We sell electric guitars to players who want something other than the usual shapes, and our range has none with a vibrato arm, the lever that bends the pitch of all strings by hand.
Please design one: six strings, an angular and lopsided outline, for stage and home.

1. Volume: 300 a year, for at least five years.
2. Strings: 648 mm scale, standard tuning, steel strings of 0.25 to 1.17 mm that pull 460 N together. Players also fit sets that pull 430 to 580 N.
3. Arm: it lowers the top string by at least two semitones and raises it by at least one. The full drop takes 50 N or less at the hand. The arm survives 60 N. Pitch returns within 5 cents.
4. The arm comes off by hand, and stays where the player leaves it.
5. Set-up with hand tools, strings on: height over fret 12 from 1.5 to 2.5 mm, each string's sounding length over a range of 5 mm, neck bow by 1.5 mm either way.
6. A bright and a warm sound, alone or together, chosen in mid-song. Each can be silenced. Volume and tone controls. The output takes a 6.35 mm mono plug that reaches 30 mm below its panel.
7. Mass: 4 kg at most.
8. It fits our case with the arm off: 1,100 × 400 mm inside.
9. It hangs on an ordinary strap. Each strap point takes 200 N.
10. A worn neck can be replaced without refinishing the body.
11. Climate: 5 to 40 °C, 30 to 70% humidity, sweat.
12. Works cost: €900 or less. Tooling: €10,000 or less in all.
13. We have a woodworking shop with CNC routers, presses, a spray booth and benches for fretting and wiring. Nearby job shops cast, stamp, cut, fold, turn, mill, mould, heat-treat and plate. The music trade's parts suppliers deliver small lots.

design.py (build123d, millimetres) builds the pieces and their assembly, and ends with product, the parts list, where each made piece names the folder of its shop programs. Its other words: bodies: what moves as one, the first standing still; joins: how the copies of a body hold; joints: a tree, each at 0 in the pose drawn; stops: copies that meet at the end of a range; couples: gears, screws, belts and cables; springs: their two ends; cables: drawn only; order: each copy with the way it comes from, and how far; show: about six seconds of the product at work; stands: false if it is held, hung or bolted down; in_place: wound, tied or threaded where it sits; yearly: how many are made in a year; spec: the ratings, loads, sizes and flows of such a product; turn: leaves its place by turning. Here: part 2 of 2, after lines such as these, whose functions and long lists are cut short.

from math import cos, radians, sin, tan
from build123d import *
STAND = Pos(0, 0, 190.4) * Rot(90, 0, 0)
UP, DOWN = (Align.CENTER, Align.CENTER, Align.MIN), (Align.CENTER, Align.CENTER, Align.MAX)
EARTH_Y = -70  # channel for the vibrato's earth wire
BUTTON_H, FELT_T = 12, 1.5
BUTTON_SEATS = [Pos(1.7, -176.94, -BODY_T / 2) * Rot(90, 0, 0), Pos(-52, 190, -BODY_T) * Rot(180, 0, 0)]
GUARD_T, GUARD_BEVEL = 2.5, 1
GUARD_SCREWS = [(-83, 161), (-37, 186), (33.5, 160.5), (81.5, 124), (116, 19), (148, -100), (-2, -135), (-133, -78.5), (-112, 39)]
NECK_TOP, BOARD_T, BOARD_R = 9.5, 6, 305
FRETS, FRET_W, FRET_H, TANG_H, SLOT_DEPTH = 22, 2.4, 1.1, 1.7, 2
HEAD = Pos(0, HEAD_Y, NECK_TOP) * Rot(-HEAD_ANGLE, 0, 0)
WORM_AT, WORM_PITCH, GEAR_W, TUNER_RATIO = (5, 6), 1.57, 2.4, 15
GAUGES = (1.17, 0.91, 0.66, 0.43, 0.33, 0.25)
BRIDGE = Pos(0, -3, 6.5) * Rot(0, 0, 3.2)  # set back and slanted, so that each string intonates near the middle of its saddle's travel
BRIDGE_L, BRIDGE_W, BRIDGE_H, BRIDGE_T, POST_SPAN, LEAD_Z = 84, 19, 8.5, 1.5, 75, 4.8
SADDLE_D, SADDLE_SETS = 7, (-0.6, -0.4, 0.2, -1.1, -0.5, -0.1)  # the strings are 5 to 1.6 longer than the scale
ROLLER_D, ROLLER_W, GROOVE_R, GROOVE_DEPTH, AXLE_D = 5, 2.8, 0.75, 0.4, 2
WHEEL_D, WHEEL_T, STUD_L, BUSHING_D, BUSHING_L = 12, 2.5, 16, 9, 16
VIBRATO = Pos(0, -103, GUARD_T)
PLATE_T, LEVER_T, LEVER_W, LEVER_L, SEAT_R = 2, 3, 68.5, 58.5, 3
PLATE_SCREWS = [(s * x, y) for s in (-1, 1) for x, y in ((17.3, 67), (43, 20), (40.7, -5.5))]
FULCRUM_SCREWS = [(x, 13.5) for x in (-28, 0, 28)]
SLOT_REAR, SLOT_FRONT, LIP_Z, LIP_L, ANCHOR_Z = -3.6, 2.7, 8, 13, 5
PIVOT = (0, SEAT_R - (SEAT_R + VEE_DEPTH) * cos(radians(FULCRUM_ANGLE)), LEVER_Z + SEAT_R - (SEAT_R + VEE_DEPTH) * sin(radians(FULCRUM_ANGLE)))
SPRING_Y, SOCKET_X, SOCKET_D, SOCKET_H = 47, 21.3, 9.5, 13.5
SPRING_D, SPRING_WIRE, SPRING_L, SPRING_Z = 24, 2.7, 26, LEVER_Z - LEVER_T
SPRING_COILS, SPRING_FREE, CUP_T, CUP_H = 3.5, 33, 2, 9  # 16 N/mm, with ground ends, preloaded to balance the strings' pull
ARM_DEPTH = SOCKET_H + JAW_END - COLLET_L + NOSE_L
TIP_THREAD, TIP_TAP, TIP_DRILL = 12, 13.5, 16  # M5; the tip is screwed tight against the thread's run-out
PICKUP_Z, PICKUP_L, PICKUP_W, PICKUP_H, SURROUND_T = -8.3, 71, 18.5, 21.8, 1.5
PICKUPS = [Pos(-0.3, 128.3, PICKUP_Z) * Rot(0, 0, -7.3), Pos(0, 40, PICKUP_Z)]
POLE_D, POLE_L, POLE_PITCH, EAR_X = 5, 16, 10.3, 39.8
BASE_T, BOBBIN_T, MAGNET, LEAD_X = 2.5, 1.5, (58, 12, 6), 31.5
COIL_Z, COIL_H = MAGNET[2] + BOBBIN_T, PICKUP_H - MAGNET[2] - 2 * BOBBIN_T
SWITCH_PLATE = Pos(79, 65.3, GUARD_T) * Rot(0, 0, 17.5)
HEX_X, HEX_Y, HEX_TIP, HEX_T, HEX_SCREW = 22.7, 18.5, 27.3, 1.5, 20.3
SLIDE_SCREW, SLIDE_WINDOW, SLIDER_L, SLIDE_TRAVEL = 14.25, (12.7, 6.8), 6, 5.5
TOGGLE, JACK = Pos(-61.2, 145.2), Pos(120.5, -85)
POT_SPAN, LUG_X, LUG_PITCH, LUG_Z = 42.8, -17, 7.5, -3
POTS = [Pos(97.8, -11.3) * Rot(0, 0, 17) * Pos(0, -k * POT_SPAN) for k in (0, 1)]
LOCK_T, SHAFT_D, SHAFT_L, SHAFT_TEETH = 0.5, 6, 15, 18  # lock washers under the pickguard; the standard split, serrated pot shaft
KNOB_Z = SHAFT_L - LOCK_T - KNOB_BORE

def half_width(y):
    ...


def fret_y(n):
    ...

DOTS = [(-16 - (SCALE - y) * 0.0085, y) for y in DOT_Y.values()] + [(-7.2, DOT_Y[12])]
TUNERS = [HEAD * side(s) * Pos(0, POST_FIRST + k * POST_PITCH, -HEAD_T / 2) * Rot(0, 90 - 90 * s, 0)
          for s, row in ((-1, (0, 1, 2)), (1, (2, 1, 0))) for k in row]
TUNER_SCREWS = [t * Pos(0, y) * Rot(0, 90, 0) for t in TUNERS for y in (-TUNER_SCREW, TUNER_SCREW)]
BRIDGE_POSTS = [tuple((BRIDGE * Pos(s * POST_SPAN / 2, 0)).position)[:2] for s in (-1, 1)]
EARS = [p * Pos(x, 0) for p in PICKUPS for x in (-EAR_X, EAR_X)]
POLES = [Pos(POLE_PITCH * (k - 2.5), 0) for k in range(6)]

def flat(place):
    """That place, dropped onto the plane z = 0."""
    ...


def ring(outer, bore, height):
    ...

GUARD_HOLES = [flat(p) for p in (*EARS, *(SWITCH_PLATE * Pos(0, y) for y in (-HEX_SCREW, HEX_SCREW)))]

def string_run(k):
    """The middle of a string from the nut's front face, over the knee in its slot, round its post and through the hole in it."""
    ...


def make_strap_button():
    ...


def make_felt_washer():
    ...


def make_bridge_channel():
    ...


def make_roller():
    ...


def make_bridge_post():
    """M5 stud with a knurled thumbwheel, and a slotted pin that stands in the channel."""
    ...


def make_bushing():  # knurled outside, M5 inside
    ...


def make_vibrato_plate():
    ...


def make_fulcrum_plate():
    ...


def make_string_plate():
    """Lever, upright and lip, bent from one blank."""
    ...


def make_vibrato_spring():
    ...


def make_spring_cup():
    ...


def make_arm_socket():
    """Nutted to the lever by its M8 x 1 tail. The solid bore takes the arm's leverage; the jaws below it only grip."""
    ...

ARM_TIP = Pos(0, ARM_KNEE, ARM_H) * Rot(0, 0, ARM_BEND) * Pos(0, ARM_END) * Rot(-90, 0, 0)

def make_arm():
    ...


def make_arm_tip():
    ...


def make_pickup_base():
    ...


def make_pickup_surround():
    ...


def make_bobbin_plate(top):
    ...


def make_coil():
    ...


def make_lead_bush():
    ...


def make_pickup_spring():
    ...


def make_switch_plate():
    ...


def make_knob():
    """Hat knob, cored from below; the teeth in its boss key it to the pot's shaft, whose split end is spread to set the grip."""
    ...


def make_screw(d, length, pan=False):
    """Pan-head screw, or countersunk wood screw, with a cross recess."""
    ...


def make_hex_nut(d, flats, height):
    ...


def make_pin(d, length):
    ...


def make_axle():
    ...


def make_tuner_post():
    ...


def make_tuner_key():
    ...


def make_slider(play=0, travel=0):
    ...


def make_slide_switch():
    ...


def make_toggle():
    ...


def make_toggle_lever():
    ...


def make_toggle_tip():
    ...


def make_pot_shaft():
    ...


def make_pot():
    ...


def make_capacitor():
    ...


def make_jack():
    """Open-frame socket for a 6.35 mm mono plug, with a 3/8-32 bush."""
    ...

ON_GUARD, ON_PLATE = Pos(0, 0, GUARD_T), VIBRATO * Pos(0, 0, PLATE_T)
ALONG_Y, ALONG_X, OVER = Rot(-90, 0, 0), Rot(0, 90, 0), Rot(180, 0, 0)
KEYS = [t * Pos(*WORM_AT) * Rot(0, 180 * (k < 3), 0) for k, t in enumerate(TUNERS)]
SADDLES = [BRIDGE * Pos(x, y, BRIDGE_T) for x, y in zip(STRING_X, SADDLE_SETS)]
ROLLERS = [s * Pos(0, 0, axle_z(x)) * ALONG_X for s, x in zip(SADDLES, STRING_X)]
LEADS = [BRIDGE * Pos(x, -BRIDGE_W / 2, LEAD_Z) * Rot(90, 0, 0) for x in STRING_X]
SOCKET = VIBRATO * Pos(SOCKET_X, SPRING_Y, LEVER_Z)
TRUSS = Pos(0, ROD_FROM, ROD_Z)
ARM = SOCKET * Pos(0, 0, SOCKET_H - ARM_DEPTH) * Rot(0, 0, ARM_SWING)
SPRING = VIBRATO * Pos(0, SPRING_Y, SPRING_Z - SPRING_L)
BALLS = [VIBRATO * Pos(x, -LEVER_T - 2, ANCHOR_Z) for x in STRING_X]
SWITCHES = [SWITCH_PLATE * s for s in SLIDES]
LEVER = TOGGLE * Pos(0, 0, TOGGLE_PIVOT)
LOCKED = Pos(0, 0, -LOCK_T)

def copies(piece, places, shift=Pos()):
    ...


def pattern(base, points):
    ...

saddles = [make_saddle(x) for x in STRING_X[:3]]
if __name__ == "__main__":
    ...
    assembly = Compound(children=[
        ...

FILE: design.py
        *copies(make_tuner_post(), TUNERS),  # Tuner post
        *copies(make_tuner_key(), KEYS),  # Tuner key
        *copies(make_screw(2.2, 6.5, pan=True), TUNER_SCREWS, Pos(0, 0, 1)),  # Tuner screw
        *copies(make_felt_washer(), BUTTON_SEATS),  # Felt washer
        *copies(make_strap_button(), BUTTON_SEATS, Pos(0, 0, FELT_T)),  # Strap button

        *copies(make_screw(3.5, 35), BUTTON_SEATS, Pos(0, 0, FELT_T + BUTTON_H)),  # Button screw
        *copies(make_bushing(), pattern(Pos(), BRIDGE_POSTS)),  # Bushing
        *copies(make_bridge_post(), pattern(Pos(0, 0, BRIDGE.position.Z), BRIDGE_POSTS)),  # Bridge post
        STAND * BRIDGE * make_bridge_channel(),  # Bridge channel-1
        *copies(saddles[0], SADDLES[0::5]),  # Low saddle
        *copies(saddles[1], SADDLES[1::3]),  # Middle saddle
        *copies(saddles[2], SADDLES[2:4]),  # High saddle
        *copies(make_roller(), ROLLERS),  # Roller
        *copies(make_axle(), ROLLERS),  # Axle
        *copies(make_screw(2.5, 25, pan=True), LEADS),  # Intonation screw
        *copies(make_hex_nut(2.5, 5, 2.75), LEADS, Pos(0, 0, -BRIDGE_W) * OVER),  # Lock nut
        STAND * VIBRATO * make_vibrato_plate(),  # Vibrato plate-1
        *copies(make_screw(3.5, 25), pattern(ON_PLATE, PLATE_SCREWS)),  # Vibrato screw
        STAND * VIBRATO * make_fulcrum_plate(),  # Fulcrum plate-1
        *copies(make_screw(4, 6, pan=True), pattern(ON_PLATE, FULCRUM_SCREWS)),  # Fulcrum screw
        STAND * VIBRATO * make_string_plate(),  # String plate-1
        *copies(ring(4, 2, 3), BALLS, ALONG_X * Pos(0, 0, -1.5)),  # Ball end
        STAND * ON_PLATE * Pos(0, SPRING_Y) * make_screw(4, 40, pan=True),  # Spring screw-1
        STAND * SPRING * make_vibrato_spring(),  # Vibrato spring-1
        STAND * SPRING * Pos(0, 0, -CUP_T) * make_spring_cup(),  # Spring cup-1
        STAND * SOCKET * make_arm_socket(),  # Arm socket-1
        STAND * SOCKET * Pos(0, 0, -LEVER_T) * OVER * make_hex_nut(8, 13, 4),  # Socket nut-1
        STAND * ARM * make_arm(),  # Arm-1
        STAND * ARM * ARM_TIP * Pos(0, 0, -TIP_THREAD) * make_arm_tip(),  # Arm tip-1
        *copies(make_pickup_base(), PICKUPS),  # Pickup base
        *copies(make_lead_bush(), PICKUPS, Pos(LEAD_X, 0, -BASE_T)),  # Lead bush
        *copies(make_pickup_surround(), PICKUPS),  # Pickup surround
        *copies(Box(*MAGNET, align=UP), PICKUPS),  # Bar magnet
        *copies(make_bobbin_plate(top=False), PICKUPS, Pos(0, 0, MAGNET[2])),  # Bobbin bottom
        *copies(make_bobbin_plate(top=True), PICKUPS, Pos(0, 0, COIL_Z + COIL_H)),  # Bobbin top
        *copies(make_pin(POLE_D, POLE_L), [p * pole for p in PICKUPS for pole in POLES], Pos(0, 0, MAGNET[2])),  # Pole
        *copies(make_coil(), PICKUPS, Pos(0, 0, COIL_Z)),  # Coil
        *copies(make_pickup_spring(), EARS),  # Pickup spring
        *copies(make_screw(2.5, 16, pan=True), EARS, Pos(0, 0, GUARD_T - PICKUP_Z)),  # Pickup screw
        STAND * SWITCH_PLATE * make_switch_plate(),  # Switch plate-1
        *copies(make_screw(2.5, 8, pan=True), GUARD_HOLES[4:], Pos(0, 0, GUARD_T + HEX_T)),  # Plate screw
        *copies(make_hex_nut(2.5, 5, 2), GUARD_HOLES[4:], OVER),  # Plate nut
        *copies(make_slide_switch(), SWITCHES),  # Slide switch
        *copies(make_slider(), SWITCHES, Pos(SLIDE_TRAVEL / 2, 0)),  # Slider
        *copies(make_screw(3, 4, pan=True), [s * Pos(x, 0, HEX_T) for s in SWITCHES for x in (-SLIDE_SCREW, SLIDE_SCREW)]),  # Switch screw
        STAND * TOGGLE * make_toggle(),  # Toggle-1
        STAND * LEVER * make_toggle_lever(),  # Toggle lever-1
        STAND * LEVER * make_toggle_tip(),  # Toggle tip-1
        STAND * TOGGLE * ON_GUARD * ring(18, 12.2, 0.6),  # Toggle washer-1
        STAND * TOGGLE * ON_GUARD * Pos(0, 0, 0.6) * ring(15, 12, 2.5),  # Toggle nut-1
        *copies(make_pot(), POTS, LOCKED),  # Pot
        *copies(make_pot_shaft(), POTS, LOCKED),  # Pot shaft
        *copies(ring(14, 8.2, LOCK_T), POTS, LOCKED),  # Pot lock washer
        *copies(ring(13, 8.2, 0.5), POTS, ON_GUARD),  # Pot washer
        *copies(make_hex_nut(8, 11, 2), POTS, Pos(0, 0, GUARD_T + 0.5)),  # Pot nut
        *copies(make_knob(), POTS, Pos(0, 0, KNOB_Z)),  # Knob
        STAND * POTS[0] * LOCKED * Pos(LUG_X, -POT_SPAN / 2, LUG_Z - 0.5) * ALONG_Y * make_capacitor(),  # Capacitor-1
        STAND * JACK * LOCKED * make_jack(),  # Jack-1
        STAND * JACK * LOCKED * ring(16, 9.7, LOCK_T),  # Jack lock washer-1
        STAND * JACK * ON_GUARD * ring(14.5, 9.7, 0.6),  # Jack washer-1
        STAND * JACK * ON_GUARD * Pos(0, 0, 0.6) * make_hex_nut(9.5, 12, 2.4),  # Jack nut-1
    ])


# ---------------------------------------------------------------- the product

def at(place, *point):
    return [round(v, 3) for v in (STAND * place * Pos(*point or (0, 0, 0))).position]


def way(place, *along):
    """A direction of that place, its z axis unless given."""
    return [round(v, 5) for v in ((STAND * place * Pos(*along or (0, 0, 1))).position - (STAND * place).position).normalized()]


def some(name, count):
    return [f"{name}-{k + 1}" for k in range(count)]


def put(names, direction, travel=60):
    return {"put": [names] if isinstance(names, str) else names, "from": direction, "travel": travel}

def joint(name, place, span=None, on="frame", **more):
    return {"name": name, "type": "hinge", "on": on, "moves": name, "at": at(place), "axis": way(place), **({"range": span} if span else {}), **more}


def thread(male, d, pitch, start, end):
    """From one point to another, or from one height to another on the z axis."""
    start, end = (p if isinstance(p, tuple) else (0, 0, p) for p in (start, end))
    return {"male": male, "d": d, "pitch": pitch, "from": start, "to": end}


def cable(d, finish, *points):
    """Straight runs through points (body, place), with a short bend at each."""
    through = []
    for (a, p), (b, q) in zip(points, points[1:]):
        run = Vector(q) - Vector(p)
        ahead = run.normalized()
        bend = ahead * min(d, run.length / 3)
        through += [[a, list(Vector(p) + bend * bool(through)), list(ahead)], [b, list(Vector(q) - bend * (q != points[-1][1])), list(ahead)]]
    return {"d": d, "finish": finish, "through": through}


def string(k):
    g, run = GAUGES[k], [at(Pos(p)) for p in string_run(k)]
    return cable(g, "steel", ("vibrato", at(BALLS[k])), ("vibrato", at(BALLS[k], 0, LEVER_T + 2, 0)),
                 (f"saddle {k + 1}", at(ROLLERS[k], GROOVE_DEPTH - (ROLLER_D + g) / 2, 0, 0)),
                 *[("frame", p) for p in run[:2]], *[(f"post {k + 1}", p) for p in run[2:]])


def wire(colour, *places):
    return cable(1.2, f"{colour} plastic", *[("frame", at(p)) for p in places])


def wiring():
    """Each coil passes its slide switch, then the toggle and the volume pot; the tone pot drains treble; all metal is earthed"""
    lug = [[p * LOCKED * Pos(LUG_X - 1, LUG_PITCH * k, LUG_Z) for k in (-1, 0, 1)] for p in POTS]
    case = [p * LOCKED * Pos(-8, 4, -11) for p in POTS]
    slide = [[s * Pos(x, 0, -13) for x in (0, 6)] for s in SWITCHES]
    toggle = [TOGGLE * Pos(0, y, -24) for y in (5, 0, -5)]
    tip, sleeve = (JACK * LOCKED * Pos(x, 0, -10) for x in (8, -8))
    down, wires = Pos(0, 0, -5), []

    def across(start, y, *far):
        return [start, start * down, Pos(-52, 132 + y, -28), Pos(-46, 132 + y, -19), Pos(60, 119 + y, -19), *far]

    for k, pickup in enumerate(PICKUPS):
        live, earth = ([pickup * Pos(LEAD_X, y, z) for z in (COIL_Z, -BASE_T - 3)] for y in (-0.8, 0.8))
        pad = pickup * Pos(LEAD_X - 4, 6, -BASE_T)
        wires += [wire("white", *live, pickup * Pos(60, -9, -BASE_T - 5), slide[k][0] * down, slide[k][0]),
                  wire("black", *earth, pad * Pos(0, 0, -2), pad),
                  wire("black", pad, pad * down, pad * Pos(34, 0, -8), Pos(64 + 2 * k, 20, -24), case[0] * down, case[0]),
                  wire("red", *across(toggle[2 * k], 2 - 4 * k, slide[k][1] * down, slide[k][1])),
                  wire("black", lug[k][2 - k], lug[k][2 - k] * Pos(0, 0, -12), case[k] * down, case[k])]
    frame = SWITCHES[1] * Pos(-9, -4, -9)
    return wires + [wire("yellow", *across(toggle[1], 0, Pos(60, 10, -21), lug[0][0] * Pos(0, 0, -10), lug[0][0])),
                    wire("white", lug[0][1], lug[0][1] * Pos(0, 0, -18), tip * Pos(2, 11, -8), tip * down, tip),
                    wire("black", *across(TOGGLE * Pos(5, -5, -20), -4, Pos(58, 10, -23), case[0] * down, case[0])),
                    *[wire("black", a, a * down, b * down, b) for a, b in ((frame, case[0]), case, (case[1], sleeve))],
                    # the strings' earth: its bared end is clamped under the vibrato plate
                    wire("black", *[Pos(LEVER_W / 2 + 1, EARTH_Y, z) for z in (GUARD_T, -1.5)], Pos(60, EARTH_Y, -6), sleeve * down, sleeve)]


def made(material, finish, *names, **more):
    return {n: {"folder": n.lower().replace(" ", "_"), "material": material, "finish": finish, **more} for n in names}


def bought(what, *names, finish="chrome", **more):
    return {n: {"bought": what, "finish": finish, **more} for n in names}


FACE, BACK, TOP = way(Pos()), way(OVER), way(ALONG_Y)
SIX, TWO = range(1, 7), (1, 2)
SADDLE_COPIES = ["Low saddle-1", "Middle saddle-1", "High saddle-1", "High saddle-2", "Middle saddle-2", "Low saddle-2"]
FRET_COPIES = [f"Fret {n + 1}-1" for n in range(FRETS)]
DIP, LIFT, STRING_PULL = -6.85, 4.05, 460
SADDLE_TRAVEL = (BRIDGE_W - SADDLE_D) / 2 - 2 * BRIDGE_T

product = {
    "name": "Semi-hollow electric guitar with floating vibrato",
    "yearly": 300,
    "pieces": {
        **made("mahogany", "#2c1418 paint", "Body", inside="black paint"),  # from boards of 0.57 kg/dm3 at most
        **made("phenolic laminate", "walnut", "Pickguard"),
        **made("maple", "maple", "Neck"),
        **made("rosewood", "rosewood", "Fingerboard"),
        **made("acrylic", "#e9e7df plastic", "Dot"),
        **made("acrylic", "#dcdcb4 plastic", "Nut"),
        **made("ABS", "black plastic", "Rod cover", "Bobbin top", "Bobbin bottom"),
        **made("ABS", "#c39a3c plastic", "Knob"),
        **made("acetal (POM)", "white plastic", "Arm tip", threads=[thread(False, 5, 0.8, 0, TIP_TAP)]),
        **made("felt", "black felt", "Felt washer"),
        **made("steel DC01", "chrome", "Neck plate", "Switch plate", "Bridge channel", "Vibrato plate"),
        **made("mild steel S235", "chrome", "String plate"),
        **made("case-hardening steel 16MnCr5", "blackened steel", "Fulcrum plate"),
        **made("alloy steel 42CrMo4", "chrome", "Arm", threads=[thread(True, 5, 0.8, *[tuple((ARM_TIP * Pos(0, 0, z)).position) for z in (0, -TIP_THREAD)])]),
        **made("brass C360", "brass", "Spring cup"),
        **made("brass C360", "nickel", "Low saddle", "Middle saddle", "High saddle",
               threads=[thread(False, 2.5, 0.45, *[(0, s * SADDLE_D / 2, LEAD_Z - BRIDGE_T) for s in (-1, 1)])]),
        **made("brass C360", "nickel", "Bushing", threads=[thread(False, 5, 0.8, 0, -BUSHING_L)]),
        **made("brass C360", "nickel", "Roller"),
        **made("brass C360", "chrome", "Strap button"),
        **made("free-cutting steel 11SMnPb30", "nickel", "Bridge post", threads=[thread(True, 5, 0.8, -WHEEL_T - 2, -WHEEL_T - STUD_L)]),
        **made("alloy steel 42CrMo4", "nickel", "Arm socket"),
        **made("brass C260", "brass", "Pickup base"),
        **made("nickel silver", "chrome", "Pickup surround"),
        **made("spring steel", "steel", "Vibrato spring", "Pickup spring"),
        **{f"Fret {n}": {"bought": f"fret wire 2.4 x 1.1, barbed tang, radius {BOARD_R}, {2 * half_width(fret_y(n)):.1f} long", "material": "nickel silver", "finish": "nickel"}
           for n in range(1, FRETS + 1)},
        **bought("WOOD 3x12", "Guard screw"),
        **bought("WOOD 4x50", "Neck screw"),
        **bought("WOOD 3.5x35", "Button screw"),
        **bought("WOOD 3.5x25", "Vibrato screw"),
        **bought("TAPPING 2.2x6.5", "Cover screw", "Tuner screw"),
        **bought("ISO7045 M2.5x25", "Intonation screw"),
        **bought("ISO7045 M2.5x16", "Pickup screw"),
        **bought("ISO7045 M2.5x8", "Plate screw"),
        **bought("ISO7045 M3x4", "Switch screw"),
        **bought("ISO7045 M4x6", "Fulcrum screw"),
        **bought("ISO7045 M4x40", "Spring screw"),
        **bought("ISO10511 M2.5", "Lock nut"),
        **bought("ISO4032 M2.5", "Plate nut"),
        **bought("ISO4035 M8x1", "Socket nut"),
        **bought("ISO2338 2x6", "Board pin", finish="steel"),
        **bought("two-way truss rod 440 x 6 x 9, for a 4 mm hex key", "Truss bar", "Truss rod", finish="zinc steel", material="steel"),
        **bought("knurled pin 2 x 6, straight knurl at one end", "Axle", finish="steel", material="stainless steel 303"),
        **bought("ISO2338 5x16", "Pole", finish="nickel"),  # plated mild steel, to carry the magnet's field
        **bought("nylon shoulder bush for M3, 4.4 x 3", "Lead bush", finish="white plastic", material="PA6"),
        **bought("ball end of a guitar string", "Ball end", finish="brass", material="brass"),
        **bought("enclosed worm-gear machine head 15:1, 6 mm post", "Tuner", "Tuner post", "Tuner key", material="steel"),
        **bought("ceramic bar magnet 58 x 12 x 6, magnetised through its thickness", "Bar magnet", finish="dark grey", material="ferrite", grams=20),
        **bought("enamelled copper wire 0.063 mm, 8000 turns, 6 kOhm", "Coil", finish="copper", material="copper", grams=32),
        **bought("slide switch SPDT, M3 ears 28.5 mm apart", "Slide switch", finish="blackened steel", grams=7,
                 threads=[thread(False, 3, 0.5, (x, 0, 0), (x, 0, -1.5)) for x in (-SLIDE_SCREW, SLIDE_SCREW)]),
        **bought("slide switch SPDT, M3 ears 28.5 mm apart", "Slider", finish="black plastic", grams=0.5),
        **bought("three-way pickup toggle switch, M12 bush", "Toggle", grams=14, threads=[thread(True, 12, 1, 0, 6.5)]),
        **bought("three-way pickup toggle switch, M12 bush", "Toggle lever", grams=3, threads=[thread(True, 3.5, 0.6, 11, 18)]),
        **bought("toggle switch tip M3.5", "Toggle tip", finish="black plastic", material="ABS", threads=[thread(False, 3.5, 0.6, 12, 19)]),
        **bought("panel washer 12 x 18", "Toggle washer", finish="nickel", material="steel"),
        **bought("knurled panel nut M12x1", "Toggle nut", finish="nickel", material="brass", threads=[thread(False, 12, 1, 0, 2.5)]),
        **bought("potentiometer 250 kOhm log, 24 mm, split knurled 6 mm shaft", "Pot", grams=14, threads=[thread(True, 8, 0.75, 0, 6.5)]),
        **bought("potentiometer 250 kOhm log, 24 mm, split knurled 6 mm shaft", "Pot shaft", grams=2),
        **bought("toothed lock washer 8 x 14", "Pot lock washer", finish="steel", material="steel"),
        **bought("panel washer 8 x 13", "Pot washer", material="steel"),
        **bought("panel nut M8x0.75", "Pot nut", material="steel", threads=[thread(False, 8, 0.75, 0, 2)]),
        **bought("film capacitor 47 nF 100 V, axial", "Capacitor", finish="yellow plastic", grams=1),
        **bought("mono jack socket 6.35 mm", "Jack", finish="nickel", grams=9, threads=[thread(True, 9.5, 0.8, 0, 7)]),
        **bought("toothed lock washer 3/8 in", "Jack lock washer", finish="steel", material="steel"),
        **bought("panel washer 3/8 in", "Jack washer", material="steel"),
        **bought("panel nut 3/8-32", "Jack nut", finish="nickel", material="brass", threads=[thread(False, 9.5, 0.8, 0, 2.4)]),
    },
    "bodies": {
        # The bridge is not fast to its posts: the strings hold it down, and the two slotted posts set it 1.5 lower to 5 higher
        # Each pickup hangs on two sprung screws that set it 2.5 lower or higher; drawn as set
        # The spring screw is never tight: it hangs on the spring, and sets the cup 1 lower to 3.2 higher, for 385 to 650 N of pull; drawn as set
        "frame": ["Body-1"],
        "vibrato": ["String plate-1", "Arm socket-1", "Socket nut-1", *some("Ball end", 6)],  # only their strings hold the ball ends there
        "arm": ["Arm-1", "Arm tip-1"],
        "truss": ["Truss rod-1"],
        "toggle": ["Toggle lever-1", "Toggle tip-1"],
        **{f"knob {k}": [f"Pot shaft-{k}", f"Knob-{k}"] for k in TWO},
        **{f"slider {k}": [f"Slider-{k}"] for k in TWO},
        **{f"key {k}": [f"Tuner key-{k}"] for k in SIX},
        **{f"post {k}": [f"Tuner post-{k}"] for k in SIX},
        **{f"intonation {k}": [f"Intonation screw-{k}", f"Lock nut-{k}"] for k in SIX},
        **{f"saddle {k}": [SADDLE_COPIES[k - 1], f"Axle-{k}"] for k in SIX},
        **{f"roller {k}": [f"Roller-{k}"] for k in SIX},
    },
    "joins": [
        *[[piece, "Neck-1", "glue"] for piece in ("Fingerboard-1", "Nut-1")],
        ["Truss bar-1", "Neck-1", "glue"],  # bedded in dabs of silicone
        *[[dot, "Fingerboard-1", "glue"] for dot in some("Dot", len(DOTS))],
        *[[fret, "Fingerboard-1", "glue"] for fret in FRET_COPIES],  # pressed home over a bead of glue, so that the barbs bite
        *[[f"Bushing-{k}", "Body-1", "press"] for k in TWO],
        *[[f"Axle-{k}", SADDLE_COPIES[k - 1], "press"] for k in SIX],
        *[[f"Pickup surround-{k}", f"Pickup base-{k}", "solder"] for k in TWO],  # soft solder, before the magnet and coil go in
        *[[f"Bar magnet-{k}", f"{other}-{k}", "glue"] for k in TWO for other in ("Pickup base", "Bobbin bottom")],
        *[[f"Pole-{6 * (k - 1) + n}", f"Bobbin {end}-{k}", "glue"] for k in TWO for n in SIX for end in ("top", "bottom")],
        *[[f"Coil-{k}", f"Pole-{6 * k}", "tie"] for k in TWO],  # wound round all six poles, over a layer of tape
        *[[f"Lead bush-{k}", f"Pickup base-{k}", "glue"] for k in TWO],
        *[[f"Knob-{k}", f"Pot shaft-{k}", "press"] for k in TWO],
        *[["Capacitor-1", f"Pot-{k}", "solder"] for k in TWO],
        ["Socket nut-1", "Arm socket-1", "glue"],  # thread-locking compound
    ],
    "joints": [
        joint("vibrato", VIBRATO * Pos(PIVOT) * ALONG_X, [DIP, LIFT]),
        joint("arm", SOCKET, {"slide": [0, ARM_DEPTH], "turn": [-180, 180]}, on="vibrato", type="turn-slide", comes_out=True, holds_by=["Arm socket-1", "Arm-1"]),
        joint("truss", TRUSS * ALONG_Y, [-270, 270], holds_by=["Truss bar-1", "Truss rod-1"]),
        joint("toggle", LEVER * ALONG_X, [-14, 14], holds_by=["Toggle-1", "Toggle lever-1"]),
        *[joint(f"knob {k}", POTS[k - 1], [0, 300], holds_by=[f"Pot-{k}", f"Pot shaft-{k}"]) for k in TWO],
        *[joint(f"slider {k}", SWITCHES[k - 1] * ALONG_X, [-SLIDE_TRAVEL, 0], type="slide", holds_by=[f"Slide switch-{k}", f"Slider-{k}"]) for k in TWO],
        *[joint(f"key {k}", KEYS[k - 1], holds_by=[f"Tuner-{k}", f"Tuner key-{k}"]) for k in SIX],
        *[joint(f"post {k}", TUNERS[k - 1] * ALONG_X) for k in SIX],
        *[joint(f"intonation {k}", LEADS[k - 1], [(s * SADDLE_TRAVEL - SADDLE_SETS[k - 1]) * 360 / 0.45 for s in (-1, 1)],
                holds_by=[f"Lock nut-{k}", "Bridge channel-1"]) for k in SIX],
        *[joint(f"saddle {k}", LEADS[k - 1], [s * SADDLE_TRAVEL + SADDLE_SETS[k - 1] for s in (-1, 1)], type="slide") for k in SIX],
        *[joint(f"roller {k}", ROLLERS[k - 1], on=f"saddle {k}") for k in SIX],
    ],
    "stops": [{"joint": "vibrato", "at": DIP, "between": ["String plate-1", "Body-1"]},
              {"joint": "vibrato", "at": LIFT, "between": ["String plate-1", "Vibrato plate-1"]}],
    "couples": [
        *[{"follows": f"post {k}", "drive": f"key {k}", "ratio": (1 if k < 4 else -1) / TUNER_RATIO, "between": [f"Tuner post-{k}", f"Tuner key-{k}"]} for k in SIX],
        *[{"follows": f"saddle {k}", "drive": f"intonation {k}", "ratio": -0.45 / 360, "between": [SADDLE_COPIES[k - 1], f"Intonation screw-{k}"]} for k in SIX],
    ],
    "springs": [{"copy": "Vibrato spring-1", "from": ["frame", at(SPRING)], "to": ["vibrato", at(SPRING, 0, 0, SPRING_L)]},
                *[{"copy": name, "from": ["frame", at(ear)], "to": ["frame", at(flat(ear))]} for name, ear in zip(some("Pickup spring", 4), EARS)]],
    "cables": [*[string(k) for k in range(6)], *wiring()],
    "order": [
        {"group": "neck", "steps": [
            {"put": ["Neck-1"]},
            put(["Truss bar-1", "Truss rod-1"], FACE), put(some("Board pin", 2), FACE),
            put("Fingerboard-1", FACE), put(some("Dot", len(DOTS)), FACE), put(FRET_COPIES, FACE),
            put("Nut-1", FACE), put("Rod cover-1", way(HEAD)), put(some("Cover screw", 3), way(HEAD)),
            *[step for k in SIX for step in (put([f"Tuner-{k}", f"Tuner post-{k}", f"Tuner key-{k}"], way(TUNERS[k - 1] * ALONG_X)),
                                             put([f"Tuner screw-{2 * k - 1}", f"Tuner screw-{2 * k}"], way(TUNERS[k - 1] * ALONG_X)))]]},
        *[{"group": f"pickup {k}", "steps": [
            {"put": [f"Pickup base-{k}"]}, put(f"Pickup surround-{k}", FACE), put(f"Lead bush-{k}", BACK), put(f"Bar magnet-{k}", FACE),
            {"group": f"bobbin {k}", "steps": [
                {"put": [f"Bobbin bottom-{k}"]}, put([f"Pole-{6 * (k - 1) + n}" for n in SIX], FACE), put(f"Bobbin top-{k}", FACE),
                {"put": [f"Coil-{k}"], "in_place": "wound"}]},
            put(f"@bobbin {k}", FACE), put([f"Pickup spring-{2 * k - 1}", f"Pickup spring-{2 * k}"], FACE)]} for k in TWO],
        {"group": "switches", "steps": [
            {"put": ["Switch plate-1"]}, *[put([f"Slide switch-{k}", f"Slider-{k}"], BACK) for k in TWO], put(some("Switch screw", 4), FACE)]},
        {"group": "guard", "steps": [
            {"put": ["Pickguard-1"]}, put("@pickup 1", BACK), put("@pickup 2", BACK), put(some("Pickup screw", 4), FACE),
            put("@switches", FACE), put(some("Plate screw", 2), FACE), put(some("Plate nut", 2), BACK),
            put(["Jack lock washer-1", *some("Pot lock washer", 2)], BACK),
            put(["Toggle-1", "Toggle lever-1"], BACK), put("Jack-1", BACK), *[put([f"Pot-{k}", f"Pot shaft-{k}"], BACK) for k in TWO],
            put(["Toggle washer-1", "Jack washer-1", *some("Pot washer", 2)], FACE), put(["Toggle nut-1", "Jack nut-1", *some("Pot nut", 2)], FACE),
            put("Capacitor-1", BACK)]},
        {"group": "vibrato", "steps": [
            {"put": ["Vibrato plate-1"]},
            {"group": "lever", "steps": [{"put": ["String plate-1"]}, put("Arm socket-1", FACE), put("Socket nut-1", BACK)]},
            {**put("@lever", BACK, 30), "turn": {"at": at(VIBRATO, 0, -10, 0.7), "axis": way(ALONG_X), "angle": -105}},
            {"put": ["Fulcrum plate-1"], "path": [[3 * v for v in TOP], [-90, 0, 0]]}, put(some("Fulcrum screw", 3), FACE),
            put("Spring screw-1", FACE), put("Vibrato spring-1", BACK), put("Spring cup-1", BACK)]},
        {"group": "bridge", "steps": [
            {"put": ["Bridge channel-1"]},
            *[step for k in SIX for step in (
                {"group": f"saddle {k}", "steps": [{"put": [SADDLE_COPIES[k - 1]]}, put(f"Roller-{k}", FACE), put(f"Axle-{k}", way(ROLLERS[k - 1]))]},
                put(f"@saddle {k}", FACE))],
            put(some("Intonation screw", 6), way(LEADS[0])), put(some("Lock nut", 6), way(LEADS[0] * OVER))]},
        {"put": ["Body-1"]}, put(some("Bushing", 2), FACE), put("@guard", FACE), put(some("Guard screw", len(GUARD_SCREWS)), FACE),
        put("@vibrato", FACE), put(some("Vibrato screw", 6), FACE),
        put("@neck", FACE), put("Neck plate-1", BACK), put(some("Neck screw", 4), BACK),
        *[put(f"{piece}-{k}", way(BUTTON_SEATS[k - 1])) for k in TWO for piece in ("Felt washer", "Strap button", "Button screw")],
        put(some("Bridge post", 2), FACE), put("@bridge", FACE), put(some("Ball end", 6), way(ALONG_Y * OVER), 100),
        put([*some("Knob", 2), "Toggle tip-1"], FACE), put("Arm-1", FACE), put("Arm tip-1", way(ARM * ARM_TIP)),
    ],
    "show": [
        {"move": {"key 1": 360, "key 6": -360}, "seconds": 1.2},
        {"move": {"toggle": 14, "knob 1": 200, "knob 2": 120, "slider 1": -SLIDE_TRAVEL}, "seconds": 1},
        {"move": {"arm.turn": 12}, "seconds": 0.6},
        {"move": {"vibrato": DIP}, "seconds": 0.8},
        {"move": {"vibrato": LIFT}, "seconds": 0.8},
        {"move": {"vibrato": -4}, "seconds": 0.5},
        {"move": {"vibrato": 0}, "seconds": 0.5},
        {"move": {"arm.turn": 0, "toggle": 0, "slider 1": 0}, "seconds": 0.8},
    ],
    "stands": False,
    "spec": {"size": [369, None, 1026], "grams": 3950,
             "loads": [{"on": "String plate-1", "newtons": STRING_PULL, "way": TOP, "at": at(VIBRATO, 0, -LEVER_T, ANCHOR_Z)},
                       {"joint": "vibrato", "newtons": 60}]},
}
